We hire out handling robots to injection moulders, whose own staff teach and run them. Units change site several times a year, work three shifts and are often driven into their end stops. We need a floor-mounted, six-axis industrial robot arm with vacuum equipment and a first tool.

1. Volume is 1,500 a year. Works cost should be at most €18,000 each, without the control cabinet.
2. It carries 50 kg, tool included, with the centre of mass up to 100 mm in front of the tool flange and 200 mm off its axis. The wrist centre reaches 2,050 mm from the first axis.
3. Top speeds are at least 150°/s on the first three axes, 200°/s on the next two and 300°/s on the last. Repeatability is ±0.1 mm.
4. Without tool and hoses, the straight wrist and the 600 mm of arm behind its centre must pass through a 250 x 200 mm gap.
5. The first axis turns a full 360°.
6. If a main axis hits its end at full speed and load, only a cheap part may be spoilt. Our fitter must be able to change it on site.
7. Mass is at most 650 kg, lifted on a four-leg sling.
8. The tool flange is ISO 9409-1-100-6-M8. Our pedestals have four M20 bolts on a 440 mm square.
9. Our cabinets supply 200 V three-phase for motors, 90 V for brakes, 24 V, and 5 V with RS-485 for position feedback. Air is at 5 bar. The arm must still know its position after three months unplugged.
10. The first tool lifts keyboard tops of 430 x 137 mm and 0.32 kg by vacuum. The part must stay held if one seal leaks.
11. Grease is changed on site with the customer's tool in place.
12. The maker is a machine and sheet-metal shop that works with a sand foundry. It cannot grind or lap gear teeth, or cut spiral bevels.

The designer's answer:

**What each axis must hold**

1. **Reach.** The shoulder stands 150 mm ahead of J1. The upper arm is 870 mm long, and the forearm's line lies 170 mm above J3 and runs 1,016 mm to the wrist centre. That gives 150 + 870 + √(170² + 1,016²) = 2,050 mm.

2. **Holding torque.** J2 is the hard case, with everything stretched out level. The load gives 50 × 9.81 × 2.24 m = 1,100 N·m. I estimate 1,700 N·m for the arm's own links (about 200 kg) and 60 N·m for vacuum equipment on the elbow.

| Axis | Holds, N·m | Motor × ratio, before losses | Reducer rating |
|---|---|---|---|
| J1 | none | 22 × 130 = 2,860 | 1,960 |
| J2 | 2,860 | 30 × 129 = 3,870 | 3,136 |
| J3 | 1,000 | 12 × 131 = 1,570 | 1,600 |
| J4 | 180 | 4 × 104 = 416 | 600 |
| J5 | 180 | 4 × 102 = 406 | 412 |
| J6 | 100 | 4 × 81 = 324 | 245 |

J2's reducer has only about 280 N·m to spare, and that margin governs the choices further out.

3. **Reducers.** A planetary gearbox with 3 arcminutes of play would let the load swing 2.24 m × 0.87 mrad = 1.9 mm. I buy cycloidal reducers, which have hardly any play and contain the main bearings of each joint. J4's bearings see about 720 N·m at rest against 2,000. In an emergency stop I estimate 3,000 N·m with the load at the flange, and more with it 100 mm out, against 4,000 briefly.

**A wrist that fits the gap**

4. **Motors behind the elbow.** Two wrist motors inside the forearm would shorten the drives. They would also put 10.6 kg about 0.95 m further out, which costs J2 another 100 N·m, and their cables would have to cross J4, which turns ±360°. So all three wrist motors sit on a plate behind the elbow and work as a counterweight. They are one 1 kW type, for the cost aim.

5. **Three drives on one line.** J4's hollow spindle has a 35 mm bore. J5's 31.75 mm quill turns inside it, and J6's 15.875 mm shaft inside that. Unsupported over 0.8 m, the J6 shaft would whirl at about 3,000 rpm, yet it runs at 355/6 × 81 = 4,800. A bearing in the quill's nose leaves about 0.4 m free, which raises the limit to about 12,000. Splines with plain noses let the wrist go on unseen.

6. **Round the corner.** Mitre gears turn both drives into the wrist. J6 continues through three spur gears in one cheek of the fork. The fork runs on the J5 reducer and on a ball bearing 126 mm away.

**Gears without a grinder**

7. Buying ground gears would work against the cost aim. The spur gears are therefore hobbed last, in 42CrMo4 bought hardened and tempered, so no quench moves the teeth. The mitre gears are straight, milled, case-hardened and polished, with a shim behind each to set the mesh. J6's small pairs run at π × 0.032 m × 80/s = 8 m/s, which is fast for unlapped straight bevels. Noise and wear stay open; if a full-speed test fails, these pairs must be bought ground.

**Iron near the floor, aluminium beyond the elbow**

8. The 650 kg limit leaves room for iron where it costs little torque. The base is cast iron; the turret and upper arm are ductile iron. Aluminium would relieve J2 of about 150 N·m in the upper arm, but it is less than half as stiff, and the arm's lugs must survive the stops.

9. The elbow housing, forearm, wrist housing and fork are A356-T6. In iron, an elbow housing of about 17 kg would gain 29 kg and add 245 N·m at J2, nearly all the margin.

10. Sand casting suits 1,500 a year: cores form most gear rooms and the hollows. Welded boxes would need jigs, long seams and stress relief before the same machining.

**Crashes meant to spoil one cheap part**

11. **J2 and J3.** A rigid stop would pass the blow to a casting. Here a lug on the upper arm flattens a steel ring whose tab stands against a milled step, so its two M5 screws do not carry the blow. The estimates are 3,300 J in 34 mm at 100 kN, and 960 J in 21 mm at 50 kN.

12. **J1.** A fixed block would cost part of the full circle. Instead a dog hangs on the turret. A bar on the base swings it 32° against a cheek, 3° beyond either limit, and then bends. The stretched arm has about ½ × 550 kg·m² × (3.05 rad/s)² = 2,560 J, plus the rotor. The bar takes about 100 kN × 35 mm = 3,500 J.

**Cables, position and air**

13. The harness rises through a 78 mm bore in J1 and twists over 730 mm. It then loops round J2 and J3. No motor cable crosses J4.

14. Each motor has a magnetic absolute encoder. Four D cells in the base panel are meant to keep the turn counts.

15. Each of the tool's four foam rings has its own ejector and hose, so a leak stays local. At -60 kPa they hold 4 × 1,257 mm² × 0.06 MPa = 300 N; three hold 225 N. One large ejector would lose all four at once.

**Making**

- Large castings: cast with 3 mm on machined faces, then milled. Pilots centre the links and diamond pins clock them.
- Motor plate and tool plates: milled from sawn plate.
- Collar, sleeves, shafts and tool flange: turned, with splines hobbed or broached.
- Sheet covers, panels and stop rings: laser cut from stock sheet or plate, and folded where needed.
- Encoder caps: 9,000 a year, which pays for an injection mould.
- Bought: motors, reducers, bearings, seals, sockets, valves and ejectors.

**Assembly and service**

1. Bolt the stop cradle, J1 reducer and cable tube to the base; add the centre gear, turret and J1 motor.
2. Fit J2's reducer, motor and stops, then the upper arm.
3. Build the elbow on the bench and bolt it to the arm.
4. Fit the collar and drive shaft, then the wrist motors, drive tube and forearm.
5. Build the wrist on the bench and bolt it on from behind the forearm's flange.
6. Lay the harness, fill with grease, close the covers, fit the tool and set the zeros of J1 to J5 with a pin gauge.

The last mitre pair is greased through the fork's side and drains at the tool flange's rim. That outlet faces the tool plate across a gap of about 17 mm, so its plug needs a cut-down hex key. J1's nipples and J2's outlet lie behind the turret cover.

**Check against the brief**

1. Cost: not costed, which must be done before release. It decided the common wrist motor, the hobbed gears and sand casting.
2. Reach: met, 2,050 mm. Payload: holding isn't shown yet. J2's reducer is at 91% and its drive, after losses, at 93% on estimated masses, which must be worked out; emergency-stop loads too, and then tested.
3. Speed: 175, 250 and 355°/s by gearing, to be tested under load. Repeatability: to be tested. J1's gear backlash alone lets the load move about 0.07 mm.
4. Gap: met, 209 x 164 mm over the hose guides.
5. Full circle: met, ±180°.
6. Crash: missed by calculation. J2's ring needs up to about 9° of extra travel, so the load brakes at 30 rad/s² and puts 50 × 30 × 2.24 × 1.12 = 3,760 N·m on J4's bearings. The 720 at rest takes that past 4,000. J1's bar also yields over about 9°, which puts 50 × 30 × 2.39 × 1.12 = 4,020 N·m on them. Ring and bar must yield further, or J4's reducer grow, before the test. Two M5 screws free a ring, one M6 the bar.
7. Mass: met at 573 kg with tool and vacuum equipment. Four M16 eyebolts take the sling (287 kg each on two, of 500), but a pose that keeps its legs off the arm is still to be found.
8. Flange and pedestal: met, with six M8 on 100 mm and four 24 mm holes at 440 mm.
9. Supplies: met, at 200, 90, 24 and 5 V and 5 bar. Three months unplugged: missed at the 60 mA wired for, which drains 15 Ah cells in 10 days. Each encoder's circuit, not in the model yet, must draw under 1 mA, and be tested.
10. Vacuum: met by calculation, also with one ring leaking: 225 N against 3 N of weight.
11. Grease: met, but with the turret cover off for J1 and J2, and a cut-down hex key for J6's outlet.
12. Maker's limits: met, at the price of the fast straight bevels.

One further limit: with the vacuum tool on, J6 turns all the way round only while J5 stays within 90°. Life over three shifts has yet to be calculated.

design.py (build123d, millimetres) builds the pieces and their assembly, and ends with product, the parts list, where each made piece names the folder of its shop programs. Its other words: bodies: what moves as one, the first standing still; joins: how the copies of a body hold; joints: a tree, each at 0 in the pose drawn; stops: copies that meet at the end of a range; couples: gears, screws, belts and cables; followers: pushed along until they touch; order: each copy with the way it comes from, and how far; show: about six seconds of the product at work; stands: false if it is held, hung or bolted down; mounted: what a wall, door or bench holds; pushed: stays until it is moved on; yearly: how many are made in a year; spec: the ratings, loads, sizes and flows of such a product; drives: what moves each axis; tools: tool points with their payload; harnesses: wires and cables with their ends, holds and runs, cut to length. Part 1 of 5:

FILE: design.py
"""Six-axis handling robot, 50 kg payload and 2,050 mm reach, with vacuum equipment and a keyboard tool."""

import math
from collections import defaultdict, namedtuple

from build123d import *


# ---------------------------------------------------------------- axes

SHOULDER_X, SHOULDER_Z = 150, 565
ARM_LENGTH = 870
ELBOW_RISE = 170
FOREARM_LENGTH = 1016
FLANGE_REACH = 175
# At zero the upper arm is upright, the forearm level and the J5 axis horizontal.
POSE = {"J1": 0, "J2": -9, "J3": -35.5, "J4": -60, "J5": 10, "J6": -25}
TRAVEL = {"J1": (-180, 180), "J2": (-90, 135), "J3": (-75, 190), "J4": (-360, 360), "J5": (-125, 125), "J6": (-360, 360)}

BASE = Location()
TURRET = Rot(0, 0, POSE["J1"])
ARM = TURRET * Pos(SHOULDER_X, 0, SHOULDER_Z) * Rot(0, POSE["J2"], 0)
ELBOW = ARM * Pos(0, 0, ARM_LENGTH) * Rot(0, -POSE["J3"], 0)
FOREARM = ELBOW * Pos(0, 0, ELBOW_RISE) * Rot(90 + POSE["J4"], 0, 0)
WRIST = FOREARM * Pos(FOREARM_LENGTH, 0, 0)
FORK = WRIST * Rot(0, 0, POSE["J5"])
TOOL = FORK * Pos(FLANGE_REACH, 0, 0) * Rot(POSE["J6"], 0, 0)

X, Y, Z = Vector(1, 0, 0), Vector(0, 1, 0), Vector(0, 0, 1)
CENTRE, J2_AXIS, J3_AXIS, J4_AXIS = (0, 0), (SHOULDER_X, SHOULDER_Z), (0, ARM_LENGTH), (0, ELBOW_RISE)

# ---------------------------------------------------------------- standards and features

PITCH = {3: 0.5, 4: 0.7, 5: 0.8, 6: 1, 8: 1.25, 10: 1.5, 12: 1.75, 16: 2}
CLEAR = {3: 3.4, 4: 4.5, 5: 5.5, 6: 6.6, 8: 9, 10: 11, 12: 13.5, 16: 17.5}
HEAD = {3: 5.5, 4: 7, 5: 8.5, 6: 10, 8: 13, 10: 16, 12: 18, 16: 24}
SINK = {3: 6.5, 4: 7.5, 5: 10, 6: 11, 8: 15, 10: 18, 12: 20, 16: 26}
HEX_KEY = {3: 2.5, 4: 3, 5: 4, 6: 5, 8: 6, 10: 8, 12: 10, 16: 14}
DRAFT = math.tan(math.radians(1.5))
STOCK = 3  # on the machined faces of castings
LEAD = 0.5  # lead-in chamfer
CORD = 2  # of all O-rings; their grooves squeeze them by a fifth
SLIP, WIDE_SLIP = 0.03, 0.1  # come off a shaft or pilot that slides in by hand, up to and over 100 across
LAND_STOCK, DISC_WIDTH = 2, 4  # on the seats of screw heads
UPRIGHT = (Align.CENTER, Align.CENTER, Align.MIN)

# A machined feature opens toward `way`, on the face at coordinate `at` of that axis. Spots and circles
# are given in the other two coordinates: (y, z), (x, z) or (x, y). A circle is (u, v, radius).
Faced = namedtuple("Faced", "way at circles")
Pocket = namedtuple("Pocket", "way at circles depth")
Bored = namedtuple("Bored", "way at spots d depth lead island", defaults=[LEAD, 0])
Drilled = namedtuple("Drilled", "way at spots d depth")
Sunk = namedtuple("Sunk", "way at spots d depth")
Reamed = namedtuple("Reamed", "way at spots d depth spare", defaults=[2])  # spare: how much deeper the drill goes
Tapped = namedtuple("Tapped", "way at spots d depth fine", defaults=[0])  # fine: the pitch, if it is not the coarse one
Backed = namedtuple("Backed", "way at radius d arcs")  # a land behind a flange, from this radius outward, left by a disc cutter of diameter d on each arc (from, to)
Turned = namedtuple("Turned", "outside inside grooves", defaults=[(), ()])  # (diameter, z) corners, z rising; a groove is (circlip, z where it starts)
Circlip = namedtuple("Circlip", "standard seat root thickness width band")  # the groove has this root diameter and width
Sheet = namedtuple("Sheet", "thickness outline holes windows bends", defaults=[(), (), ()])
Bend = namedtuple("Bend", "start end angle")  # the flange lies to the left of start -> end


def slipped(diameter):
    return diameter - (SLIP if diameter <= 100 else WIDE_SLIP)


def sin(degrees):
    return math.sin(math.radians(degrees))


def cos(degrees):
    return math.cos(math.radians(degrees))


def tan(degrees):
    return math.tan(math.radians(degrees))


def polar(radius, angle, centre=CENTRE):
    return centre[0] + radius * cos(angle), centre[1] + radius * sin(angle)


def swung(spot, angle, centre=CENTRE):
    """A spot turned about the origin, then moved to the centre."""
    return polar(math.hypot(*spot), math.degrees(math.atan2(spot[1], spot[0])) + angle, centre)


def ring(diameter, count, centre=CENTRE, start=None):
    """A bolt circle; without a start it straddles the first axis."""
    start = 180 / count if start is None else start
    return [polar(diameter / 2, start + 360 * k / count, centre) for k in range(count)]


def threes(diameter, count, centre=CENTRE):
    """A bolt circle on which every fourth place is left free."""
    return [spot for k, spot in enumerate(ring(diameter, count * 4 // 3, centre, 0)) if k % 4]


def grid(us, vs):
    return [(u, v) for u in us for v in vs]


def sized(spots, size):
    return [(u, v, size) for u, v in spots]


def oblong(u0, u1, v0, v1, radius):
    """The four corner circles of a rounded rectangle."""
    return sized([(u0 + radius, v0 + radius), (u1 - radius, v0 + radius), (u1 - radius, v1 - radius), (u0 + radius, v1 - radius)], radius)


def corners(u0, u1, v0, v1, radius):
    return sized([(u0, v0), (u1, v0), (u1, v1), (u0, v1)], radius)


def level(way, at):
    return Plane.YZ.offset(at) if way.X else Plane.XZ.offset(-at) if way.Y else Plane.XY.offset(at)


def seat(way, at, spot=CENTRE):
    """The place whose z points along `way` from a spot on a face."""
    plane = level(way, at)
    return Plane(plane.from_local_coords(spot), x_dir=plane.x_dir, z_dir=way).location


def belt(circles):
    """The outline of a belt drawn anticlockwise round the circles."""
    if len(circles) == 1:
        return Pos(*circles[0][:2]) * Face(Wire.make_circle(circles[0][2]))
    pairs = list(zip(circles, circles[1:] + circles[:1]))
    normals = [math.degrees(math.atan2(b[1] - a[1], b[0] - a[0]) - math.acos((a[2] - b[2]) / math.dist(a[:2], b[:2]))) for a, b in pairs]
    edges = []
    for k, (a, b) in enumerate(pairs):
        wrap = (normals[k] - normals[k - 1]) % 360
        edges.append(Edge.make_three_point_arc(*(polar(a[2], normals[k - 1] + wrap * f, a) for f in (0, 0.5, 1))))
        edges.append(Edge.make_line(polar(a[2], normals[k], a), polar(b[2], normals[k], b)))
    return Face(Wire(edges))


def rounded(points):
    """A polygon through (u, v) or (u, v, corner radius)."""
    with BuildSketch() as sketch:
        Polygon(*(p[:2] for p in points), align=None)
        for u, v, radius in (p for p in points if len(p) > 2):
            fillet(sketch.vertices().sort_by_distance((u, v, 0))[0], radius)
    return sketch.face()


def drafted(way, circles, low, high, parting):
    """A cast prism that has the belt's outline at the parting and leans in from there."""
    levels = [low, parting, high] if low < parting < high else [low, high]
    sections = [level(way, s) * belt([(u, v, r - abs(s - parting) * DRAFT) for u, v, r in circles]) for s in levels]
    return Solid.make_loft([s.outer_wire() for s in sections], ruled=True)


def prism(way, outline, low, high):
    return Solid.extrude(level(way, low) * outline, way * (high - low))


def steps(z, *runs):
    """The corners of a stepped profile from z on: each run is (diameter, z where it ends)."""
    points = []
    for diameter, end in runs:
        points += [(diameter, z), (diameter, end)]
        z = end
    return points


def half_section(shape, lead=LEAD):
    """A turned piece's (radius, z) outline, anticlockwise, with its square outer edges chamfered."""
    inside = shape.inside or [(0, shape.outside[0][1]), (0, shape.outside[-1][1])]
    loop = [Vector(d / 2, z) for d, z in dict.fromkeys([*shape.outside, *inside[::-1]])]
    points = []
    for before, here, after in zip(loop[-1:] + loop, loop, loop[1:] + loop[:1]):
        a, b = here - before, after - here
        if lead and here.X and a.normalized().cross(b.normalized()).Z > 0.999 and min(a.length, b.length) > 2.2 * lead:
            points += [here - a.normalized() * lead, here + b.normalized() * lead]
        else:
            points.append(here)
    return [(p.X, p.Y) for p in points]


def revolved(outside, inside=(), lead=0):
    with BuildPart() as part:
        with BuildSketch(Plane.XZ):
            Polygon(*half_section(Turned(outside, inside), lead), align=None)
        revolve(axis=Axis.Z)
    return part.solid()


def tube(bore, outside, low, high):
    return revolved(steps(low, (outside, high)), steps(low, (bore, high)))


def thread_pitch(hole):
    return hole.fine or PITCH[hole.d]


def drill_depth(hole):
    """How deep the drill's full diameter goes."""
    return hole.depth + (3 * thread_pitch(hole) if isinstance(hole, Tapped) else hole.spare if isinstance(hole, Reamed) else 0)


def drill_size(hole):
    return round(hole.d + 0.01 - (thread_pitch(hole) if isinstance(hole, Tapped) else 0.2 if isinstance(hole, Reamed) else 0), 1)


def swath(radius, width, start, end):
    with BuildSketch() as sketch:
        if end - start < 360:
            SlotArc(Edge.make_circle(radius, start_angle=start, end_angle=end), width)
        else:
            Circle(radius + width / 2)
            Circle(radius - width / 2, mode=Mode.SUBTRACT)
    return sketch.face()


def cutters(feature):
    """What a feature takes away."""
    way, at = feature[:2]
    if isinstance(feature, Faced):
        return [Solid.extrude(level(way, at) * belt(feature.circles), way * 3 * STOCK)]
    if isinstance(feature, Pocket):
        return [Solid.extrude(level(way, at) * belt(feature.circles), way * -feature.depth)]
    if isinstance(feature, Backed):
        return [Solid.extrude(level(way, at) * swath(feature.radius + feature.d / 2, feature.d, *arc), way * -DISC_WIDTH) for arc in feature.arcs]
    d, depth = feature.d, feature.depth
    profile = steps(-depth, (d, 0))
    if isinstance(feature, Bored) and feature.lead:
        profile = [(d, -depth), (d, -feature.lead), (d + 2 * feature.lead, 0)]
    if drill_depth(feature) > depth:
        profile = steps(-drill_depth(feature), (drill_size(feature), -depth)) + profile
    if isinstance(feature, (Drilled, Tapped, Reamed)):
        profile = [(0, -drill_depth(feature) - 0.3 * drill_size(feature))] + profile
    hole = revolved(profile, steps(-depth, (feature.island, 0)) if isinstance(feature, Bored) else ())
    return [seat(way, at, spot) * hole for spot in feature.spots]


def machine(features):
    """Cuts the features out of the part that is being built."""
    for kinds in ((Faced, Backed), (Pocket, Bored), (Sunk,), (Drilled,), (Reamed, Tapped)):
        if solids := [solid for feature in features if isinstance(feature, kinds) for solid in cutters(feature)]:
            add(solids, mode=Mode.SUBTRACT, clean=False)


def through(tapped, way, at, depth):
    """Clearance holes over a tapped pattern."""
    return Drilled(way, at, tapped.spots, CLEAR[tapped.d], depth + 1)


def heads(tapped, way, at, depth):
    """Counterbores over a tapped pattern."""
    return Sunk(way, at, tapped.spots, SINK[tapped.d], depth)


STRIP, THIN, STOUT, THICK = 1.9, 2.28, 4.76, 6.35  # stock sheets, sized for a push of 250 N
BEND_RADIUS, BEND_K = 1.5, 0.43  # inside radius in thicknesses


def allowance(thickness, angle):
    return math.radians(abs(angle)) * (BEND_RADIUS + BEND_K) * thickness


def setback(thickness, angle=90):
    """From the outer corner of a bend back to its line in the flat."""
    return (BEND_RADIUS + 1) * thickness * tan(angle / 2) - allowance(thickness, angle) / 2


def flat_blank(sheet):
    with BuildSketch() as blank:
        add(rounded(sheet.outline))
        for window in sheet.windows:
            add(rounded(window), mode=Mode.SUBTRACT)
        for u, v, diameter in sheet.holes:
            with Locations((u, v)):
                Circle(diameter / 2, mode=Mode.SUBTRACT)
    return blank.face()


def folded(sheet):
    """The panels and bends of a sheet piece, folded from the first bend's parent outward."""
    t, zones = sheet.thickness, []
    for bend in sheet.bends:
        a, b = Vector(bend.start), Vector(bend.end)
        zones.append((a, b, Z.cross(b - a).normalized() * allowance(t, bend.angle) / 2, bend.angle))
    blank = flat_blank(sheet)
    for a, b, half, _ in zones:
        blank = Sketch((blank - Face(Wire.make_polygon([a - half, b - half, b + half, a + half]))).faces())
    panels, places, solids = blank.faces(), defaultdict(Location), []
    for a, b, half, angle in zones:
        parent, child = (next(k for k, p in enumerate(panels) if p.is_inside((a + b) / 2 + half * side)) for side in (-1.1, 1.1))
        axis = Axis(a - half + Z * t * (1 + BEND_RADIUS if angle > 0 else -BEND_RADIUS), (b - a) * angle)
        edge = Face(Wire.make_polygon([a - half, b - half, b - half + Z * t, a - half + Z * t]))
        solids.append(places[parent] * Solid.revolve(edge, abs(angle), axis))
        places[child] = places[parent] * Location(axis.position, axis.direction, abs(angle)) * Pos(-axis.position - half * 2)
    return solids + [places[k] * Solid.extrude(p, Z * t) for k, p in enumerate(panels)]


def sheet_piece(sheet, features=()):
    with BuildPart() as part:
        add(folded(sheet))
        machine(features)
    return part.part


def turned_piece(shape, features=()):
    with BuildPart() as part:
        with BuildSketch(Plane.XZ):
            Polygon(*half_section(shape), align=None)
        revolve(axis=Axis.Z)
        for clip, z in shape.grooves:
            add(tube(*sorted((clip.root, 2 * clip.seat - clip.root)), z, z + clip.width), mode=Mode.SUBTRACT)
        machine(features)
    return part.part


# ---------------------------------------------------------------- catalogue sizes of motors and reducers

# A motor's mounting face is z = 0 and its shaft points up; its sockets face +x
Motor = namedtuple("Motor", "name rating side length flange pilot pcd bolt shaft reach end_screw plug grams")
LARGE = Motor("Large motor", "4.5 kW 22 Nm 4000 rpm", 174, 205, 18, 114.3, 200, 12, 32, 58, 8, "M40 6", 23000)
LONG = LARGE._replace(name="Long motor", rating="5.5 kW 30 Nm 4000 rpm", length=242, grams=29000)
MEDIUM = Motor("Medium motor", "2.7 kW 12 Nm 4000 rpm", 130, 240, 12, 110, 145, 8, 24, 50, 6, "M23 6", 14000)
SMALL = Motor("Small motor", "1 kW 4 Nm 5000 rpm", 90, 155, 8, 80, 100, 6, 14, 30, 5, "M17 6", 5300)
ANGLED_SOCKET = 32  # from the case to the axis of its plug

# A reducer's z runs from input to output, from the input side of its flange. Each of flange, pilot, back, body and
# carrier is (diameter, z where it ends); bolts are (circle, count, thread), the carrier's pin (diameter, length)
Reducer = namedtuple("Reducer", "name rating ratio flange bolts pilot back body carrier carrier_bolts pin input grams")
J1_REDUCER = Reducer("J1 reducer", "hollow, 1960 Nm", 34.86, (347, 28), (320, 16, 12), (290, -12), (250, -28), (300, 62), (250, 70), (200, 12, 12), (10, 24), 100, 55600)
J2_REDUCER = Reducer("J2 reducer", "3136 Nm", 129, (320, 16), (292, 24, 12), (260, -10), (170, -36), (264, 58), (224, 71), (170, 10, 16), (10, 24), 50, 44300)
J3_REDUCER = Reducer("J3 reducer", "1600 Nm", 131, (238, 16), (216, 12, 10), (192, -10), (150, -40), (196, 52), (166, 64), (125, 10, 12), (10, 24), 38, 22100)
J4_REDUCER = Reducer("J4 reducer", "hollow, 600 Nm, tilting moment 2000 Nm (4000 briefly)", 41, (183, 16), (167, 12, 8), (148, -6), (122, -16), (150, 50), (126, 58),
                     (100, 12, 8), (8, 20), 55, 8900)
J5_REDUCER = Reducer("J5 reducer", "412 Nm", 41, (159, 12), (143, 12, 6), (124, -4), (104, -14), (120, 30), (92, 42), (74, 6, 8), (8, 20), 25, 5300)
J6_REDUCER = Reducer("J6 reducer", "245 Nm", 81, (133, 12), (121, 8, 6), (104, -4), (60, -9), (106, 44), (90, 54), (78, 8, 6), (6, 12), 20, 3800)
# An input that a gear drives from the side runs in two open ball bearings in the carrier, which let the grease through: their number, and the z where each starts.
# The inputs of J2 and J3 are drawn onto their motors' shafts instead
INPUT_BEARINGS = {J1_REDUCER: ("6820", -28, 44), J4_REDUCER: ("6811", -16, 33), J5_REDUCER: ("6905", -7, 36), J6_REDUCER: ("6804", -9, 34)}
INPUT_PLAY = 3  # across, in the carrier's bore

# DIN 6885 keys by shaft: width, height, seat depth; the thin-walled hollow spindle (45) takes a smaller key than the standard gives it
KEY = {12: (4, 4, 2.5), 14: (5, 5, 3), 24: (8, 7, 4), 32: (10, 8, 5), 45: (5, 5, 3)}
BEARINGS = {"608": (8, 22, 7), "6702": (15, 21, 4), "6801": (12, 21, 5), "6802": (15, 24, 5), "6804": (20, 32, 7), "6807": (35, 47, 7), "6811": (55, 72, 9),
            "6820": (100, 125, 13), "6901": (12, 24, 6), "6905": (25, 42, 9), "6906": (30, 47, 9), "6909": (45, 68, 12)}
SPINDLE_CLIP, IDLER_CLIP = Circlip("DIN 471", 45, 42.5, 1.75, 1.85, 4.7), Circlip("DIN 472", 22, 23, 1, 1.1, 2.5)
PRESS = 0.01  # comes off the seat of an outer ring (K7), and onto the journal of an inner ring that no screw or nut clamps (k6)
SEAT = {number: outside - PRESS for number, (_, outside, _) in BEARINGS.items()}
JOURNAL = {number: bore + PRESS for number, (bore, _, _) in BEARINGS.items()}
BRIDGE_SPAN = 64  # between the two M5 screws of a tie bridge
CLAMP_SPAN, CLAMP_HALF, CLAMP_BORE, CLAMP_RIB = 46, 21, 35, 30  # the rib grips the sleeve, or lies in a groove of the conduit

# Each hard stop is a steel piece that yields, and is changed after a crash. It takes the axis's whole energy at full speed and load.
# At J2 and J3 the upper arm's lug flattens a ring, whose tab stands on a milled step of the casting; its two screws only keep it there
CrushRing = namedtuple("CrushRing", "outside bore nose length")
Stop = namedtuple("Stop", "ring spot angle")  # where the lug meets the nose, and the way it pushes
SHOULDER_RING = CrushRing(80, 48, 24, 94)  # 100 kN: 3,300 J in 34 mm
ELBOW_RING = CrushRing(56, 39, 18, 72)  # 50 kN: 960 J in 21 mm
OVERTRAVEL = 3  # the hard stops are met this many degrees beyond the software limits
RING_THICK, RING_TAB, RING_SEAT, RING_STEP, RING_SINK = 15.88, 36, 133.5, 149, 6


def bolt_ring(bolts, way, at, depth, centre=CENTRE):
    circle, count, thread = bolts
    return Tapped(way, at, (threes if bolts is J2_REDUCER.bolts else ring)(circle, count, centre), thread, depth)


def carrier_pin(unit, way, at, centre=CENTRE, room=2):
    """The carrier's pilot centres the link, and one diamond pin on the bolt circle clocks it."""
    diameter, length = unit.pin
    return Reamed(way, at, [polar(unit.carrier_bolts[0] / 2, 0, centre)], diameter, length / 2 + room, 0)


def zero_hole(way, at, spot):
    """An axis is at zero when the mastering gauge's two pins enter these holes in both of its links"""
    return Reamed(way, at, [spot], 6, 10, 0)


def behind(stop, along, across=0):
    """A spot so far behind the nose of a stop."""
    return swung((along, across), stop.angle, stop.spot)


def tab_spots(crush):
    return grid([crush.length - 9], (-RING_TAB / 4, RING_TAB / 4))


def stop_bolts(stop):
    return Tapped(Y, RING_SEAT, [behind(stop, *spot) for spot in tab_spots(stop.ring)], 5, 12)


def stop_seat(stop, top):
    """Its end wall is the step; it leaves the ring room to spread."""
    crush, corner = stop.ring, 10
    ends = [behind(stop, crush.length - corner, side * RING_TAB / 2) for side in (-1, 1)]
    return [Pocket(Y, top, [(*behind(stop, crush.outside / 2 - 2), crush.outside / 2 + 12), *sized(ends, corner)], top - RING_SEAT), stop_bolts(stop)]


def motor_bolts(motor, way, at, depth, centre=CENTRE, turn=0):
    return Tapped(way, at, ring(motor.pcd, 4, centre, 45 + turn), motor.bolt, depth)


def grease_way(port, length):
    """The drilling behind a grease nipple or plug."""
    return Drilled(*port[:3], drill_size(port), length)


def bridge_bolts(way, at, centre, turn=0):
    return Tapped(way, at, ring(BRIDGE_SPAN, 2, centre, turn), 5, 12)


def clamp_bolts(way, at, centre, turn=0, depth=13):
    return Tapped(way, at, ring(CLAMP_SPAN, 2, centre, turn), 6, depth)


# ---------------------------------------------------------------- base

FOOT_X, FOOT_Y, FOOT_TOP, FOOT_RELIEF = 267.5, 275, 40, 4
ANCHORS = grid((-220, 220), (-220, 220))
BASE_SEAT, BASE_TOP, BASE_DECK = 170, 175, 138
PANEL_X = -290
BASE_HOLE = 100
PANEL_BOLTS = Tapped(-X, PANEL_X, grid((-136, 0, 136), (25, 151)), 6, 13)
TUBE_BOLTS = Tapped(-Z, BASE_DECK + 2, ring(120, 4), 6, 14)
TUBE_GROOVE = Bored(-Z, TUBE_BOLTS.at, [CENTRE], BASE_HOLE + 1.6 * CORD, 1.4 * CORD, 0)
EYE_BOLTS = Tapped(Z, FOOT_TOP - 2, grid((-160, 160), (-245, 245)), 16, 31)  # they stand round the folded robot's centre of mass
BASE_CLAMP = clamp_bolts(-Z, BASE_DECK, (-135, 0), 90)
J1_CARRIER_BOLTS = bolt_ring(J1_REDUCER.carrier_bolts, -Z, BASE_SEAT, 24)
J1_DRAIN = Tapped(-Y, -186, [(0, 158)], 16, 12, 1.5)
# J1 turns a full circle, so its stop is a dog that hangs on the turret: the base's stop bar swings it aside until it lies against a cheek of the turret.
# The bar then bends between the two walls of its cradle, at about 100 kN: 3,500 J in 35 mm. The cradle is let into the base.
DOG_FACE, DOG_PIVOT, DOG_THICK, DOG_HALF, DOG_LEG, DOG_SWING = 210, 270, 19.05, 18, 94, 32
STOP_SHANK, STOP_DEPTH, STOP_COLLAR, STOP_CORE, STOP_HEIGHT = 36, 32, 3, 20, 23  # the dog's pin
STOP_BAR_D, CRADLE_X, CRADLE_HALF, CRADLE_WALL, CRADLE_SEAT, CRADLE_FLOOR, CRADLE_TOP = 31.75, (-286, -156), 55, 20, 160, 171, 203
CRADLE = oblong(*CRADLE_X, -CRADLE_HALF, CRADLE_HALF, 10)
CRADLE_BOLTS = Tapped(Z, CRADLE_SEAT, grid((CRADLE_X[0] + 32, CRADLE_X[1] - 32), (-42, 42)), 10, 25)
BASE_CUTS = [
    *[Faced(-Z, 0, [(x, y, 48)]) for x, y in ANCHORS],
    Drilled(-Z, 0, ANCHORS, 24, FOOT_TOP + 1),
    Bored(-Z, BASE_DECK, [CENTRE], 140, 2, 0),
    TUBE_GROOVE, heads(J1_CARRIER_BOLTS, -Z, BASE_DECK, 2),
    TUBE_BOLTS, BASE_CLAMP,
    Faced(Z, BASE_TOP, [(0, 0, 180)]),
    Bored(Z, BASE_TOP, [CENTRE], J1_REDUCER.carrier[0], BASE_TOP - BASE_SEAT),
    Bored(Z, BASE_SEAT, [CENTRE], BASE_HOLE, BASE_SEAT - BASE_DECK),
    Pocket(Z, BASE_TOP, [(x, y, r + WIDE_SLIP) for x, y, r in CRADLE], BASE_TOP - CRADLE_SEAT), CRADLE_BOLTS,
    through(J1_CARRIER_BOLTS, Z, BASE_SEAT, BASE_SEAT - BASE_DECK), carrier_pin(J1_REDUCER, Z, BASE_SEAT),
    Sunk(Z, FOOT_TOP, ANCHORS, 44, 2), Sunk(Z, FOOT_TOP, EYE_BOLTS.spots, 38, 2), EYE_BOLTS,
    Faced(-X, PANEL_X, oblong(-160, 160, 0, 172, 5)),
    Pocket(-X, PANEL_X, oblong(-122, 122, 40, 136, 12), 26),
    PANEL_BOLTS,
    grease_way(J1_DRAIN, 138), J1_DRAIN, zero_hole(Y, -J1_DRAIN.at, J1_DRAIN.spots[0]),
]


def base_body():
    with BuildPart() as casting:
        add(drafted(Z, oblong(-FOOT_X, FOOT_X, -FOOT_Y, FOOT_Y, 45), FOOT_RELIEF, FOOT_TOP, FOOT_RELIEF))
        add(revolved([(446, FOOT_TOP), (430, FOOT_TOP + 8), (360, BASE_SEAT - 4), (340, BASE_SEAT + 1), (338, BASE_TOP + STOCK)]))
        add(drafted(Z, oblong(PANEL_X - 5.8, -70, -155, 155, 10), FOOT_RELIEF, BASE_SEAT - 5, FOOT_RELIEF))  # connector box
        add(drafted(Z, oblong(-18, 18, J1_DRAIN.at, -J1_DRAIN.at, 5), BASE_DECK, BASE_SEAT + 3, BASE_DECK))  # bosses for the drain and the zero hole
        for angle in (-45, 45):  # ribs toward the front anchors
            loft([Rot(0, 0, angle) * seat(Z, z) * belt([(150, 0, r), (reach, 0, r)]) for z, reach, r in ((FOOT_TOP, 268, 14), (150, 172, 10))])
        for x, y in ANCHORS:
            add(drafted(Z, [(x, y, 44)], -STOCK, FOOT_RELIEF, FOOT_RELIEF))
    return casting.part


def base_rooms():
    with BuildPart() as room:
        add(revolved([(400, 0), (326, BASE_DECK - 10), (304, BASE_DECK)]))
        add(drafted(Z, oblong(PANEL_X + 18, -60, -132, 132, 14), 0, BASE_DECK, 0))
    return [room.part]


def make_base():
    with BuildPart() as base:
        add(base_body())
        add(base_rooms(), mode=Mode.SUBTRACT)
        machine(BASE_CUTS)
    return base.part


# ---------------------------------------------------------------- turret

J1_MODULE, J1_PINION_TEETH, CENTRE_GEAR_TEETH = 2, 30, 112
J1_MOTOR = (-J1_MODULE * (J1_PINION_TEETH + CENTRE_GEAR_TEETH) / 2, 0)
TURRET_FOOT = BASE_SEAT + J1_REDUCER.carrier[1]
TURRET_RADIUS, DECK_UNDER, DECK_TOP, DECK_FRONT, J1_MOTOR_FACE = 188, 304, 330, 286, 335
RIM_RADIUS, RIM_BACK, REDUCER_Y = 170, 110, 134
HOOD_FACE, HOOD_TOP = 58, 660
J2_MOTOR_FACE, J2_CHAMBER = 80, 90
J2_RECESS = [(SHOULDER_X + u, SHOULDER_Z + v, r) for u, v, r in oblong(-88, 88, -88, 88, 18)]
PEDESTAL_Y = (88, 118)
PEDESTAL = [(-74, DECK_TOP - 6, 4), (272, DECK_TOP - 6, 4), (272, 498, 4), (150, 596, 4), (-52, 576, 24)]
GUSSET_X, GUSSET_SLOPE = (254, 276), 35
GUSSET_FACE = Pos(0, HOOD_FACE, HOOD_TOP) * Rot(90 - GUSSET_SLOPE, 0, 0)  # y runs up the slope
GUSSET_BOLTS = Tapped(Z, 0, grid([266], (-70, -150, -230, -310)), 6, 12)
HOOD_BOLTS = Tapped(Z, HOOD_TOP, grid((90, 138, 176, 244), [73]), 5, 10)
HOOD_RIDGE, ROOF_SLOPE = 40, 14
ROOF_FACE = Pos(HOOD_RIDGE, 0, HOOD_TOP) * Rot(0, -ROOF_SLOPE, 0)  # behind the ridge the cover's roof lies on a ledge
ROOF_BOLT, J2_VENT = Tapped(Z, 0, [(-66, 96)], 5, 10), Tapped(Z, 676, [(122, 96)], 8, 13)
TUBE_SEAL = (85, 105, 10)
CABLE_WINDOW = (-12, 412)
J1_CASE_BOLTS = Tapped(Z, TURRET_FOOT, [polar(J1_REDUCER.bolts[0] / 2, 22.5 * k) for k in (-6, -5, -4, -3, -2, -1, 0, 3, 4, 5, 6)], 12, 28)
# The screws' seats are spot-faced, or milled from the side where the shoulder stands over them.
DECK_SEATS = Bored(Z, DECK_TOP, [(x, y) for x, y in J1_CASE_BOLTS.spots if y < HOOD_FACE], 22, LAND_STOCK, 0)
DECK_LEDGES = [Pocket(Y, y + 50, oblong(x - 16.5, x + 16.5, DECK_TOP - LAND_STOCK, DECK_TOP + 11, 6), 60.5) for x, y in J1_CASE_BOLTS.spots if y > HOOD_FACE]
J1_MOTOR_BOLTS = motor_bolts(LARGE, Z, J1_MOTOR_FACE, 20, J1_MOTOR)
J2_MOTOR_BOLTS = motor_bolts(LONG, -Y, J2_MOTOR_FACE, 20, J2_AXIS)
J2_CASE_BOLTS = bolt_ring(J2_REDUCER.bolts, Y, REDUCER_Y, 28, J2_AXIS)
J2_LUG_X, J3_LUG_X = (42, 112), (76, 98)
J1_STOP = Bored(X, DOG_FACE, [(0, DOG_PIVOT)], STOP_SHANK, STOP_DEPTH + 2)
CHEEKS_FRONT, CHEEKS_UNDER = 238, 208
DOG_NOTCH = sized([(0, DOG_PIVOT), *(polar(DOG_LEG + 10, 270 + side * DOG_SWING, (0, DOG_PIVOT)) for side in (-1, 1))], DOG_HALF)
J2_STOPS = [Stop(SHOULDER_RING, swung((x, z), -end - side * OVERTRAVEL, J2_AXIS), 90 - end - side * (90 + OVERTRAVEL))
            for x, z, end, side in zip(J2_LUG_X, (241, 208), TRAVEL["J2"], (-1, 1))]
COLUMN, COLUMN_Y = sized([(-93, DECK_TOP - 6), (-80, DECK_TOP - 6), (-77, 516), (-99, 516)], 5), 92  # it backs the rear stop, between two of the deck's screws
CORE_JOINT = RIM_BACK + 4  # two flat cores form the shoulder; its walls have their draft from this plane
POST_REACH, WAIST_Z = 44, 553  # the harness twists freely from the base up to the waist clamp
WAIST_POST_BOLTS = bridge_bolts(-Y, PEDESTAL_Y[0], (POST_REACH - THICK - CLAMP_HALF, WAIST_Z), 90)
WINDOW_REACH, WINDOW_Z = 27, 395  # the clamp stands low in the window, so that the upper arm clears it while it flattens the rear stop
WINDOW_POST_BOLTS = bridge_bolts(Y, PEDESTAL_Y[1], (CABLE_WINDOW[0], WINDOW_Z - WINDOW_REACH - CLAMP_HALF))
TURRET_NIPPLES = Tapped(Z, DECK_TOP, [(85, -75), (110, 10)], 6, DECK_TOP - DECK_UNDER + 2)
J2_DRAIN = Tapped(-Y, PEDESTAL_Y[0], [polar(120, 270, J2_AXIS)], 6, 10)
TURRET_CUTS = [
    Faced(-Z, TURRET_FOOT, [(0, 0, TURRET_RADIUS + 2)]),
    Bored(-Z, TURRET_FOOT, [CENTRE], J1_REDUCER.pilot[0], 1 - J1_REDUCER.pilot[1]),
    through(J1_CASE_BOLTS, -Z, TURRET_FOOT, DECK_TOP - TURRET_FOOT),
    Pocket(-Z, DECK_UNDER - 6, oblong(DECK_FRONT - 2, 336, -62, 22, 12), DECK_TOP - DECK_UNDER + 6),  # the gate is milled off
    Faced(Y, REDUCER_Y, [(*J2_AXIS, RIM_RADIUS + 2)]),
    Bored(Y, REDUCER_Y, [J2_AXIS], J2_REDUCER.pilot[0], 1 - J2_REDUCER.pilot[1]),
    Bored(Y, J2_CHAMBER, [J2_AXIS], LONG.pilot, J2_CHAMBER - J2_MOTOR_FACE + STOCK + 1, 0),
    *stop_seat(J2_STOPS[0], RING_STEP + 1), *stop_seat(J2_STOPS[1], 160), J2_CASE_BOLTS,
    Pocket(-Y, HOOD_FACE, J2_RECESS, J2_MOTOR_FACE - HOOD_FACE), J2_MOTOR_BOLTS, grease_way(J2_DRAIN, 37), J2_DRAIN,
    Pocket(-Y, HOOD_FACE, oblong(HOOD_RIDGE - 12, DECK_FRONT + 6, HOOD_TOP, HOOD_TOP + 22, 10), 26),  # seats of the cover's roof
    Pocket(-Y, PEDESTAL_Y[0] - 6, [(*swung((u, v), ROOF_SLOPE, (HOOD_RIDGE, HOOD_TOP)), r) for u, v, r in oblong(-100, 10, 0, 22, 10)], 26),
    DECK_SEATS, *DECK_LEDGES,
    Faced(Z, J1_MOTOR_FACE, oblong(-238, -44, -87, 87, 10)),
    Bored(Z, J1_MOTOR_FACE, [J1_MOTOR], LARGE.pilot, 8),
    Bored(Z, DECK_TOP, [CENTRE], TUBE_SEAL[1], TUBE_SEAL[2]),
    J1_MOTOR_BOLTS,
    WAIST_POST_BOLTS, WINDOW_POST_BOLTS, TURRET_NIPPLES, HOOD_BOLTS, grease_way(J2_VENT, 34), J2_VENT,
    *[Pocket(X, CHEEKS_FRONT, circles, CHEEKS_FRONT - DOG_FACE) for circles in (DOG_NOTCH, sized(J1_STOP.spots, 23))], J1_STOP,
    zero_hole(Y, TURRET_RADIUS - 1, (0, TURRET_FOOT + 20)), zero_hole(Y, PEDESTAL_Y[1], (250, 380)),
]


def turret_gusset():
    """It thickens from its sloping edge inward, which gives it draft both upward and sideways."""
    toe, depth = HOOD_FACE - (HOOD_TOP - DECK_TOP) * tan(GUSSET_SLOPE), 250
    (inner, outer), flare = GUSSET_X, depth * tan(2)
    with BuildPart() as gusset:
        add(prism(X, rounded([(toe, DECK_TOP), (CORE_JOINT, DECK_TOP), (CORE_JOINT, HOOD_TOP + STOCK), (HOOD_FACE + LAND_STOCK * tan(GUSSET_SLOPE), HOOD_TOP + LAND_STOCK)]),
                  inner - flare, outer + flare))
        add(GUSSET_FACE * prism(Y, rounded([(inner - flare, -depth), (outer + flare, -depth), (outer, 0), (inner, 0)]), -420, 60), mode=Mode.INTERSECT)
    return gusset.part


def turret_shoulder():
    ridge = (HOOD_RIDGE + 4, HOOD_TOP)
    ledge = polar(-78, ROOF_SLOPE, ridge)
    with BuildPart() as shoulder:
        add(drafted(Y, PEDESTAL, *PEDESTAL_Y, CORE_JOINT))
        add(drafted(Y, COLUMN, COLUMN_Y, RING_STEP, COLUMN_Y))
        split(bisect_by=Plane.XY.offset(DECK_TOP))
        add(turret_gusset())
        add(drafted(Y, [(HOOD_RIDGE + 30, 496, 31), (GUSSET_X[0] + 6, 469, 4), (GUSSET_X[0] + 6, HOOD_TOP - 0.5, 4), (HOOD_RIDGE + 3, HOOD_TOP - 0.5, 4)],
                    HOOD_FACE + 2, CORE_JOINT, CORE_JOINT))  # hood
        add(drafted(Y, sized([(ridge[0], 590), ridge, ledge, (ledge[0] - 12, 590)], 4), PEDESTAL_Y[0], CORE_JOINT, CORE_JOINT))
        (x, y), = J2_VENT.spots
        add(drafted(Z, [(x, y, 10), (x, CORE_JOINT, 11)], HOOD_TOP - 2, J2_VENT.at, HOOD_TOP - 2))
        for z in (SHOULDER_Z - 43, SHOULDER_Z + 43):  # ribs behind the rim
            loft([level(Y, y) * belt(oblong(GUSSET_X[1] - 10, reach, z - half, z + half, 2)) for y, reach, half in ((88, GUSSET_X[1], 5), (RIM_BACK + 2, 306, 6))])
        add(seat(Y, 0, J2_AXIS) * revolved([(188, 84), (216, 90), (226, RIM_BACK - 4), (236, RIM_BACK), (2 * RIM_RADIUS - 8, RIM_BACK),
                                            (2 * RIM_RADIUS, CORE_JOINT), (2 * RIM_RADIUS - 2, REDUCER_Y + STOCK)]))
    return shoulder.part


def turret_body():
    with BuildPart() as casting:
        add(drafted(Z, [(0, 0, TURRET_RADIUS)], TURRET_FOOT - STOCK, DECK_TOP, DECK_TOP))
        add(drafted(Z, [(30, -140, 42), (DECK_FRONT - 20, -162, 20), (DECK_FRONT - 6, 113, 6), (30, 77, 42)], DECK_UNDER - 6, DECK_TOP, DECK_TOP))  # nose of the deck
        add(drafted(Z, oblong(-236, -100, -92, 92, 18), DECK_UNDER - 4, DECK_TOP, DECK_TOP))  # shelf under the J1 motor
        add(drafted(Z, oblong(-232, -55, -86, 86, 12), DECK_TOP, J1_MOTOR_FACE + STOCK, DECK_TOP))
        add(drafted(Z, oblong(-140, -56, 60, COLUMN_Y + 1, 4), DECK_TOP, J1_MOTOR_FACE + STOCK, DECK_TOP))  # the motor's pad runs into the wall
        add(drafted(Z, [(*J1_MOTOR, 62)], TURRET_FOOT + 10, DECK_TOP, DECK_TOP))  # bulge round the pinion
        add(drafted(Z, oblong(196, CHEEKS_FRONT, -90, 90, 8), CHEEKS_UNDER, DECK_TOP, DECK_TOP))  # the dog's cheeks
        add(drafted(Z, oblong(160, 220, -72, 72, 8), TURRET_FOOT + STOCK, DECK_TOP, DECK_TOP))
        add(drafted(Z, oblong(90, 162, 80, RING_STEP + 1, 12), TURRET_FOOT + STOCK, DECK_TOP, DECK_TOP))  # rib behind the front stop
        add(turret_shoulder())
    return casting.part


def turret_rooms():
    """The J1 gear chamber, the J2 gear chamber, the J2 motor's recess and the harness's window."""
    with BuildPart() as gears:
        add(revolved([(282, TURRET_FOOT - STOCK - 1), (272, DECK_UNDER - 8), (256, DECK_UNDER), (94, DECK_UNDER), (92, DECK_TOP + 1)]))
        add(Pos(*J1_MOTOR) * revolved([(76, TURRET_FOOT + 22), (88, TURRET_FOOT + 28), (92, J1_MOTOR_FACE + STOCK + 1)]))
    chamber = seat(Y, 0, J2_AXIS) * revolved([(106, J2_MOTOR_FACE - STOCK - 1), (108, J2_CHAMBER), (164, J2_CHAMBER), (176, J2_CHAMBER + 6), (180, REDUCER_Y - 8),
                                              (252, REDUCER_Y - 8), (254, REDUCER_Y + STOCK + 1)])
    recess = drafted(Y, [(u, v, r - STOCK) for u, v, r in J2_RECESS], HOOD_FACE, J2_MOTOR_FACE - STOCK, HOOD_FACE)
    window = seat(Y, 0, CABLE_WINDOW) * revolved([(84, PEDESTAL_Y[0] - 1), (72, PEDESTAL_Y[0] + 8), (70, CORE_JOINT), (72, PEDESTAL_Y[1] + 1)])
    return [gears.part, chamber, recess, window]


def make_turret():
    with BuildPart() as turret:
        add(turret_body())
        add(turret_rooms(), mode=Mode.SUBTRACT)
        machine(TURRET_CUTS)
        add([face * hole for face, bolts in ((GUSSET_FACE, GUSSET_BOLTS), (ROOF_FACE, ROOF_BOLT)) for hole in cutters(bolts)], mode=Mode.SUBTRACT)
    return turret.part


# ---------------------------------------------------------------- upper arm

ARM_INNER, ARM_PARTING, ARM_OUTER, ARM_WALL = 152, 200, 242, 10
# z, rear edge, front edge, width of the bevel on the inner front edge
ARM_ROWS = [(40, -140, 150, 22), (170, -110, 146, 30), (300, -78, 131, 36), (430, -65, 118, 26), (560, -70, 107, 16), (690, -74, 103, 13), (820, -84, 104, 13)]
SHOULDER_HUB, SHOULDER_HUB_Y, ELBOW_HUB, ELBOW_HUB_Y, DISH_Y = 170, 256, 128, 248, 244
LUG_Y = 130
J2_LUG = oblong(*J2_LUG_X, 178, 278, 7)
J2_LUG_FOOT = oblong(40, 116, 176, 192, 6)
ARM_BUTTRESS = [(118, 110, 8), (152, 56, 8), (128, 294, 8), (112, 294, 8)]
ARM_WINDOW = [(18, 395, 30), (18, 555, 30)]  # the core is shaken out here
J2_CARRIER_Y, J3_CARRIER_Y = REDUCER_Y + J2_REDUCER.carrier[1], REDUCER_Y + J3_REDUCER.carrier[1]
J2_CARRIER_BOLTS = bolt_ring(J2_REDUCER.carrier_bolts, Y, J2_CARRIER_Y, 28)
J3_CARRIER_BOLTS = bolt_ring(J3_REDUCER.carrier_bolts, Y, J3_CARRIER_Y, 24, J3_AXIS)
HUB_GRIP, DISHES = 31, (206, 154)
ARM_CLAMPS = [clamp_bolts(Y, ARM_OUTER, (18, z)) for z in (325, 625)]
ARM_COVER_BOLTS = Tapped(Y, ARM_OUTER, grid((-34, 70), (378, 475, 572)), 6, 14)
ARM_NIPPLES = Tapped(Y, DISH_Y, [CENTRE, J3_AXIS], 6, 10)
ARM_CUTS = [
    Pocket(-Y, ARM_INNER - 1, oblong(-40, 40, -SHOULDER_HUB - 22, 2 - SHOULDER_HUB, 11), 58),  # the gate is milled off
    Bored(-Y, ARM_INNER - 1, [CENTRE], 316, 14, 0),
    Bored(-Y, J2_CARRIER_Y - 8, [CENTRE], J2_REDUCER.carrier[0], 8, island=30),
    through(J2_CARRIER_BOLTS, Y, DISH_Y, DISH_Y - J2_CARRIER_Y + 8),
    Bored(-Y, ARM_INNER - 1, [J3_AXIS], 238, 12, 0),
    Bored(-Y, J3_CARRIER_Y - 8, [J3_AXIS], J3_REDUCER.carrier[0], 8, island=30),
    through(J3_CARRIER_BOLTS, Y, DISH_Y, DISH_Y - J3_CARRIER_Y + 8),
    heads(J2_CARRIER_BOLTS, Y, DISH_Y, DISH_Y - J2_CARRIER_Y - HUB_GRIP),
    heads(J3_CARRIER_BOLTS, Y, DISH_Y, DISH_Y - J3_CARRIER_Y - HUB_GRIP),
    grease_way(ARM_NIPPLES, 55), ARM_NIPPLES, *ARM_CLAMPS, ARM_COVER_BOLTS,
    carrier_pin(J2_REDUCER, -Y, J2_CARRIER_Y), carrier_pin(J3_REDUCER, -Y, J3_CARRIER_Y, J3_AXIS),
    zero_hole(Y, SHOULDER_HUB_Y, (0, -130)), zero_hole(Y, ELBOW_HUB_Y, (0, ARM_LENGTH + 102)),
]


def arm_section(z, rear, front, bevel, wall=0):
    x0, x1, y0, y1, lean = rear + wall, front - wall, ARM_INNER + wall, ARM_OUTER - wall, 1
    edge, bevel = 12 - wall / 2, bevel - wall / 2
    return level(Z, z) * rounded([(x0 + edge, y0), (x1 - bevel, y0), (x1 - lean, y0 + 0.6 * bevel), (x1, ARM_PARTING), (x1 - lean, y1 - edge),
                                  (x1 - edge, y1), (x0 + edge, y1), (x0 + lean, y1 - edge), (x0, ARM_PARTING), (x0 + lean, y0 + edge)])


def arm_hub(radius, taper, outer, dish):
    d, rim = 2 * radius, 2 * (radius - taper)
    return revolved([(d - 3, ARM_INNER - 1), (d, ARM_PARTING), (rim, outer - 12), (rim - 8, outer - 4), (rim - 24, outer)],
                    [(0, ARM_INNER - 1), (0, DISH_Y), (dish, DISH_Y), (dish + 24, outer)])


def upper_arm_body():
    with BuildPart() as casting:
        loft([arm_section(*row) for row in ARM_ROWS])
        add(seat(Y, 0) * arm_hub(SHOULDER_HUB, 12, SHOULDER_HUB_Y, DISHES[0]))
        add(seat(Y, 0, J3_AXIS) * arm_hub(ELBOW_HUB, 1.5, ELBOW_HUB_Y, DISHES[1]))
        add(drafted(Y, J2_LUG, LUG_Y + 2, ARM_INNER + 22, ARM_INNER))
        add(drafted(Y, J2_LUG_FOOT, LUG_Y - 8, ARM_INNER + 22, ARM_INNER))
        add(drafted(Y, ARM_BUTTRESS, ARM_INNER + 10, ARM_OUTER - 16, ARM_PARTING))
        loft([level(Y, y) * belt(oblong(*sides, 4)) for y, sides in ((LUG_Y + 4, (*J3_LUG_X, 698, 738)), (ARM_INNER + 8, (J3_LUG_X[0] - 0.5, J3_LUG_X[1] + 0.5, 630, 740)))])  # J3 lug
    return casting.part


def upper_arm_rooms():
    """The hollow of the shank with its window, and the cup in each hub."""
    with BuildPart() as hollow:
        loft([arm_section(*row, ARM_WALL) for row in ARM_ROWS])
        for centre, radius in ((CENTRE, SHOULDER_HUB), (J3_AXIS, ELBOW_HUB)):
            add(prism(Y, belt([(*centre, radius + 4)]), ARM_INNER, ARM_OUTER), mode=Mode.SUBTRACT)
        add(prism(Y, belt(ARM_WINDOW), ARM_PARTING, ARM_OUTER + 1))
    cups = [seat(Y, 0, centre) * revolved([(d + 12, ARM_INNER - 2), (d + 8, floor - 12), (d, floor - 8)])
            for centre, d, floor in ((CENTRE, J2_REDUCER.body[0], J2_CARRIER_Y), (J3_AXIS, J3_REDUCER.body[0], J3_CARRIER_Y))]
    return [hollow.part, *cups]


def make_upper_arm():
    with BuildPart() as arm:
        add(upper_arm_body())
        add(upper_arm_rooms(), mode=Mode.SUBTRACT)
        machine(ARM_CUTS)
    return arm.part


# ---------------------------------------------------------------- elbow housing and motor plate

WRIST_MODULE, WRIST_PINION_TEETH, WRIST_WHEEL_TEETH = 2, 26, 66
MOTOR_OFFSET = WRIST_MODULE * (WRIST_PINION_TEETH + WRIST_WHEEL_TEETH) / 2
J4_MOTOR_ANGLE, J5_MOTOR_ANGLE = 155, 65
J4_MOTOR, J5_MOTOR = polar(MOTOR_OFFSET, J4_MOTOR_ANGLE, J4_AXIS), polar(MOTOR_OFFSET, J5_MOTOR_ANGLE, J4_AXIS)
GEARBOX_BACK, GEARBOX_FLOOR, GEARBOX_FRONT, BARREL_FRONT = -45, 0, 18, 215
GEARBOX = [(*J4_AXIS, 99), (*J5_MOTOR, 67), (*J4_MOTOR, 67)]
GEAR_ROOM = [(*J4_AXIS, 76), (*J5_MOTOR, 42), (*J4_MOTOR, 42)]
DRUM_RADIUS, J3_MOTOR_FACE, ELBOW_FRONT = 128, -70, 130
BARREL_SIDE, BARREL_TOP, LOBE_SIDE = 100, 284, -154
INPUT_SEAL, J3_CHAMBER = (J3_REDUCER.input, 62, 8), 90  # the seal's lip faces the reducer's grease, its back the dry drum
# A cast sleeve round the J3 input gear reaches into the motor's bore, and keeps the tool cable and the air hose off the gear
DRUM_FLOOR, INPUT_ROOM, GUARD_END = 74, 52, J3_MOTOR_FACE + 9
# Three washers, in a recess of the gearbox's floor, clamp the outer ring of the J4 spindle's bearing against its shoulder
SPINDLE_BEARING = GEARBOX_FLOOR + 2
KEEPER_BOLTS = Tapped(-X, SPINDLE_BEARING, ring(79, 3, J4_AXIS, 90), 5, 10)
J3_MOTOR_BOLTS = motor_bolts(MEDIUM, -Y, J3_MOTOR_FACE, 16)
J3_CASE_BOLTS = bolt_ring(J3_REDUCER.bolts, Y, REDUCER_Y, 22)
J4_CASE_BOLTS = bolt_ring(J4_REDUCER.bolts, X, BARREL_FRONT, 19, J4_AXIS)
PLATE_BOLTS = Tapped(-X, GEARBOX_BACK, [*(polar(87, a, J4_AXIS) for a in (205, 260, 320, 15)), polar(123, 110, J4_AXIS),
                                         polar(56, J4_MOTOR_ANGLE, J4_MOTOR), polar(56, J5_MOTOR_ANGLE, J5_MOTOR)], 8, 18)
PLATE_DOWELS = Reamed(-X, GEARBOX_BACK, [polar(87, a, J4_AXIS) for a in (228, 335)], 6, 10)
FRONT_BOLTS = Tapped(X, ELBOW_FRONT, [(-55, 36), (-12, 36), (78, 36), (82, -62), (-4, -64)], 6, 13)
BRACKET_BOLTS = Tapped(-Y, -BARREL_SIDE, grid((48, 135), (145, 200)), 6, 13)
VALVE_PLATE_BOLTS = Tapped(-Y, LOBE_SIDE, grid((-26, 2), (197, 221)), 6, 13)
J3_STOPS = [Stop(ELBOW_RING, swung((x, -152), side * OVERTRAVEL - end), 90 - end - side * (90 - OVERTRAVEL)) for x, end, side in zip(J3_LUG_X[::-1], TRAVEL["J3"], (1, -1))]
ELBOW_CLAMP, DRUM_BRIDGE = clamp_bolts(Y, BARREL_SIDE, (138, 210), 90), bridge_bolts(-X, -DRUM_RADIUS - 2, (42, 0))
TIE_MOUNT_BOLT = Tapped(Y, 107, [(-26, 232)], 5, 10)  # keeps the harness off the rear stop and the upper arm's lug
HOSE_POST_BOLTS = bridge_bolts(Z, BARREL_TOP, (160, 14))
ELBOW_NIPPLE, BARREL_NIPPLE = Tapped(Y, 108, [(-22, 262)], 6, 10), Tapped(Y, BARREL_SIDE, [(118, 148)], 6, 10)
J3_DRAIN = Tapped(-X, 2 - DRUM_RADIUS, [(106, 0)], 6, 10)
DRUM_HOLE = Bored(-X, -DRUM_RADIUS, [(-22, -34)], 34, 32, 0)  # way in for the tool cable and the air hose

ELBOW_CUTS = [
    *stop_seat(J3_STOPS[0], RING_STEP + 1), *stop_seat(J3_STOPS[1], RING_STEP + 1),
    Faced(Y, REDUCER_Y, [(0, 0, DRUM_RADIUS)]),
    Bored(Y, REDUCER_Y, [CENTRE], J3_REDUCER.pilot[0], 1 - J3_REDUCER.pilot[1]),
    Bored(Y, J3_CHAMBER, [CENTRE], INPUT_SEAL[1], INPUT_SEAL[2]),
    J3_CASE_BOLTS, ELBOW_CLAMP, TIE_MOUNT_BOLT, grease_way(ELBOW_NIPPLE, 32), ELBOW_NIPPLE, grease_way(BARREL_NIPPLE, 26), BARREL_NIPPLE,
    Faced(-Y, J3_MOTOR_FACE, oblong(-70, 70, -70, 70, 10)),
    Bored(-Y, J3_MOTOR_FACE, [CENTRE], MEDIUM.pilot, 8),
    J3_MOTOR_BOLTS, BRACKET_BOLTS, VALVE_PLATE_BOLTS,
    Pocket(-X, GEARBOX_BACK - 7, [(u, v, r + 2) for u, v, r in GEARBOX], 7),
    Bored(-X, GEARBOX_FLOOR, [J4_AXIS], 112, SPINDLE_BEARING - GEARBOX_FLOOR, 0),
    Bored(-X, SPINDLE_BEARING, [J4_AXIS], SEAT["6909"], BEARINGS["6909"][2]),
    KEEPER_BOLTS, PLATE_BOLTS, PLATE_DOWELS,
    Faced(-X, DRUM_BRIDGE.at, oblong(-4, 88, -18, 18, 4)), DRUM_BRIDGE,
    DRUM_HOLE, grease_way(J3_DRAIN, 50), J3_DRAIN,
    Faced(X, BARREL_FRONT, oblong(-100, 100, 70, 270, 40)),
    Bored(X, BARREL_FRONT, [J4_AXIS], J4_REDUCER.pilot[0], 1 - J4_REDUCER.pilot[1]),
    J4_CASE_BOLTS,
    Faced(X, ELBOW_FRONT, oblong(-72, 100, -80, 54, 10)),
    Pocket(X, ELBOW_FRONT, oblong(6, 72, -58, -2, 12), 42), FRONT_BOLTS,
    Faced(Z, BARREL_TOP, oblong(105, 212, -60, 60, 5)), HOSE_POST_BOLTS,
    Tapped(Z, BARREL_TOP, grid((130, 190), (-38, 38)), 8, 12),  # for the user's equipment
    zero_hole(Y, BARREL_SIDE, (100, 178)), zero_hole(Z, BARREL_TOP, (195, -10)),
]


def squircle(x, half_width, low, high, fullness):
    """A section across x, between an ellipse (2) and a square; it has draft from the parting at y = 0."""
    middle, half = (low + high) / 2, (high - low) / 2
    halves = []
    for side in (1, -1):
        reach = [(a, (abs(cos(a)) ** fullness + abs(sin(a)) ** fullness) ** (-1 / fullness)) for a in range(0, 181, 15)]
        points = [(x, side * half_width * r * sin(a), middle + (half - DRAFT * half_width * r * sin(a)) * r * cos(a)) for a, r in reach]
        halves.append(Edge.make_spline([Vector(p) for p in points], [Vector(0, side, -DRAFT), Vector(0, -side, -DRAFT)]))
    return Face(Wire(halves))


def elbow_body():
    with BuildPart() as casting:
        add(prism(X, belt(GEARBOX), GEARBOX_BACK - 10, GEARBOX_FRONT + 10))
        add(drafted(Y, oblong(GEARBOX_BACK - 6, GEARBOX_FRONT + 4, 0, 400, 8), -160, 160, 0), mode=Mode.INTERSECT)
        with BuildPart() as barrel:
            loft([squircle(x, r, ELBOW_RISE - r, ELBOW_RISE + r, n) for x, r, n in ((5, 92, 2.2), (60, 96, 2.9), (150, 96, 2.9), (BARREL_FRONT + 10, 94, 2.4))])
            add(drafted(Y, oblong(-20, BARREL_FRONT + 5, 0, 400, 8), -110, 110, 0), mode=Mode.INTERSECT)
        d = 2 * DRUM_RADIUS
        add(seat(Y, 0) * revolved([(d - 40, J3_MOTOR_FACE + 4), (d - 14, J3_MOTOR_FACE + 10), (d - 3, J3_MOTOR_FACE + 24), (d, 0), (d - 7, REDUCER_Y + STOCK)]))
        add(drafted(Y, oblong(-68, 68, -68, 68, 12), J3_MOTOR_FACE - STOCK, -40, -40))
        add(drafted(Y, oblong(60, ELBOW_FRONT + 4.5, -76, 52, 5), -64, 96, 0))  # block for the tool sockets
        add(drafted(Y, oblong(112, 208, 230, BARREL_TOP + STOCK, 6), -54, 54, 0))
        add(drafted(Y, oblong(32, 160, 128, 226, 14), -BARREL_SIDE, BARREL_SIDE, 0))
        add(drafted(Y, oblong(-40, 15, 184, 234, 10), LOBE_SIDE, -130, -130))
        add([drafted(Y, sized([behind(stop, ELBOW_RING.length + along) for along in (-8, 32)], 22), 0, RING_STEP, 0) for stop in J3_STOPS])  # they back the stops
        add(drafted(Y, sized([(20, 126), (54, 120)], 15), 0, RING_SEAT - 4, 0))  # web from the rear one to the drum
        add(drafted(Y, sized(ELBOW_CLAMP.spots, 17), 70, ELBOW_CLAMP.at, 70))
        add(drafted(Y, oblong(DRUM_BRIDGE.at - 4.5, -110, -12, 12, 4), 0, 84, 0))
        add([drafted(Y, sized(hole.spots, radius), 90, hole.at, 90) for hole, radius in ((ELBOW_NIPPLE, 11), (TIE_MOUNT_BOLT, 15))])
    return casting.part


def elbow_rooms():
    """The gearbox with the barrel and the saddle for the motor plate, and the drum."""
    with BuildPart() as upper:
        add(prism(X, belt([(u, v, r + 5) for u, v, r in GEARBOX]), -DRUM_RADIUS, GEARBOX_BACK - STOCK))
        add(prism(X, belt(GEAR_ROOM), GEARBOX_BACK - 7, GEARBOX_FLOOR))
        add(seat(X, 0, J4_AXIS) * revolved([(61, -5), (61, GEARBOX_FRONT), (140, GEARBOX_FRONT), (162, 50), (162, 165), (138, 185), (140, BARREL_FRONT + 6)]))
    with BuildPart() as drum:
        add(seat(Y, 0) * revolved([(196, -48), (226, -34), (226, 64), (206, DRUM_FLOOR)]))
        add(prism(Y, rounded([(-120, 56), (-36, 56, 8), (-36, 78, 8), (120, 70), (120, 120), (-120, 120)]), -50, 80), mode=Mode.SUBTRACT)
        add(seat(Y, 0) * revolved([(103, J3_MOTOR_FACE - STOCK - 1), (103, 0), (INPUT_ROOM, 0), (INPUT_ROOM, J3_CHAMBER), (148, J3_CHAMBER), (156, J3_CHAMBER + 3),
                                   (160, REDUCER_Y + STOCK + 1)]))
        add(seat(Y, 0) * revolved([(70, GUARD_END), (76, DRUM_FLOOR - 4), (84, DRUM_FLOOR)], [(INPUT_ROOM + 5, GUARD_END), (INPUT_ROOM, DRUM_FLOOR)]), mode=Mode.SUBTRACT)
    return [upper.part, drum.part]


def make_elbow_housing():
    with BuildPart() as housing:
        add(elbow_body())
        add(elbow_rooms(), mode=Mode.SUBTRACT)
        machine(ELBOW_CUTS)
    return housing.part


MOTOR_PLATE_BACK = GEARBOX_BACK - 20
WRIST_MOTORS = [J4_MOTOR, J5_MOTOR, J4_AXIS]
WRIST_MOTOR_BOLTS = [motor_bolts(SMALL, -X, MOTOR_PLATE_BACK, 14, centre, J5_MOTOR_ANGLE) for centre in WRIST_MOTORS]
GEARBOX_DRAIN = Tapped(-X, MOTOR_PLATE_BACK, [polar(70, J5_MOTOR_ANGLE - 90, J4_AXIS)], 6, 10)
MOTOR_PLATE_CUTS = [
    Bored(X, GEARBOX_BACK, [J4_AXIS], SEAT["6807"], BEARINGS["6807"][2]),
    Bored(X, GEARBOX_BACK - 7, [J4_AXIS], 42, 9, 0),
    Bored(X, GEARBOX_BACK, WRIST_MOTORS[:2], 60, 16, 0),
    through(PLATE_BOLTS, X, GEARBOX_BACK, 20),
    Reamed(X, GEARBOX_BACK, PLATE_DOWELS.spots, 6, 11),
    Bored(-X, MOTOR_PLATE_BACK, WRIST_MOTORS, SMALL.pilot, 5),
    *WRIST_MOTOR_BOLTS, grease_way(GEARBOX_DRAIN, 21), GEARBOX_DRAIN,
]


def make_motor_plate():
    with BuildPart() as plate:
        extrude(level(X, MOTOR_PLATE_BACK) * belt(GEARBOX), GEARBOX_BACK - MOTOR_PLATE_BACK, X)
        machine(MOTOR_PLATE_CUTS)
    return plate.part


# ---------------------------------------------------------------- forearm and its collar

J4_CARRIER_X = BARREL_FRONT + J4_REDUCER.carrier[1]
FOREARM_START, FOREARM_END = 332, 852
COLLAR_D, ROOT_FLANGE, WRIST_FLANGE_D, TIP_FLANGE = 154, 24, 108, 14
ROOT_PILOT, TIP_PILOT, TIP_RECESS = 106, 80, 5.5
FOREARM_TUBE = [(59, FOREARM_START + ROOT_FLANGE + LAND_STOCK), (57, 450), (55.5, 580), (56, 725)]  # radius, x
FOREARM_NECK = [(56, 725), (55, 742), (51, 762), (44.5, 783), (40.5, 804), (40, FOREARM_END - TIP_FLANGE - LAND_STOCK)]
FOREARM_ROOM = [(95, FOREARM_START - 6), (95, 725), (93, 742), (85, 762), (66, 800), (62, FOREARM_END + 6)]  # the wall grows toward the root, which feeds it
J4_CARRIER_BOLTS = bolt_ring(J4_REDUCER.carrier_bolts, Z, J4_CARRIER_X, 16)
COLLAR_BOLTS = Tapped(Z, FOREARM_START, ring(136, 12), 8, 19)
# The collar carries the J5 quill's front bearing, which also keeps the oil seal in
COLLAR_GRIP, COLLAR_SEAL, COLLAR_FRONT = 36, (30, 42, 7), FOREARM_START + 4
COLLAR_BEARING = COLLAR_FRONT - BEARINGS["6906"][2]
COLLAR = Turned(steps(J4_CARRIER_X - 4, (COLLAR_D, FOREARM_START), (slipped(ROOT_PILOT), COLLAR_FRONT)),
                steps(J4_CARRIER_X - 4, (J4_REDUCER.carrier[0], J4_CARRIER_X), (46, 312), (38, COLLAR_BEARING - COLLAR_SEAL[2] - 1),
                      (COLLAR_SEAL[1], COLLAR_BEARING), (SEAT["6906"], COLLAR_FRONT)))
ROOT_DOWEL, J4_DRAIN = Reamed(Z, FOREARM_START, [(-68, 0)], 8, 10), Tapped(X, COLLAR_D / 2, [(0, 298)], 6, 10)
COLLAR_CUTS = [heads(J4_CARRIER_BOLTS, Z, COLLAR_FRONT, COLLAR_FRONT - J4_CARRIER_X - COLLAR_GRIP), through(J4_CARRIER_BOLTS, Z, J4_CARRIER_X + COLLAR_GRIP, COLLAR_GRIP),
               COLLAR_BOLTS, ROOT_DOWEL, carrier_pin(J4_REDUCER, -Z, J4_CARRIER_X), grease_way(J4_DRAIN, 55), J4_DRAIN]
WRIST_BACK = FOREARM_END - FOREARM_LENGTH
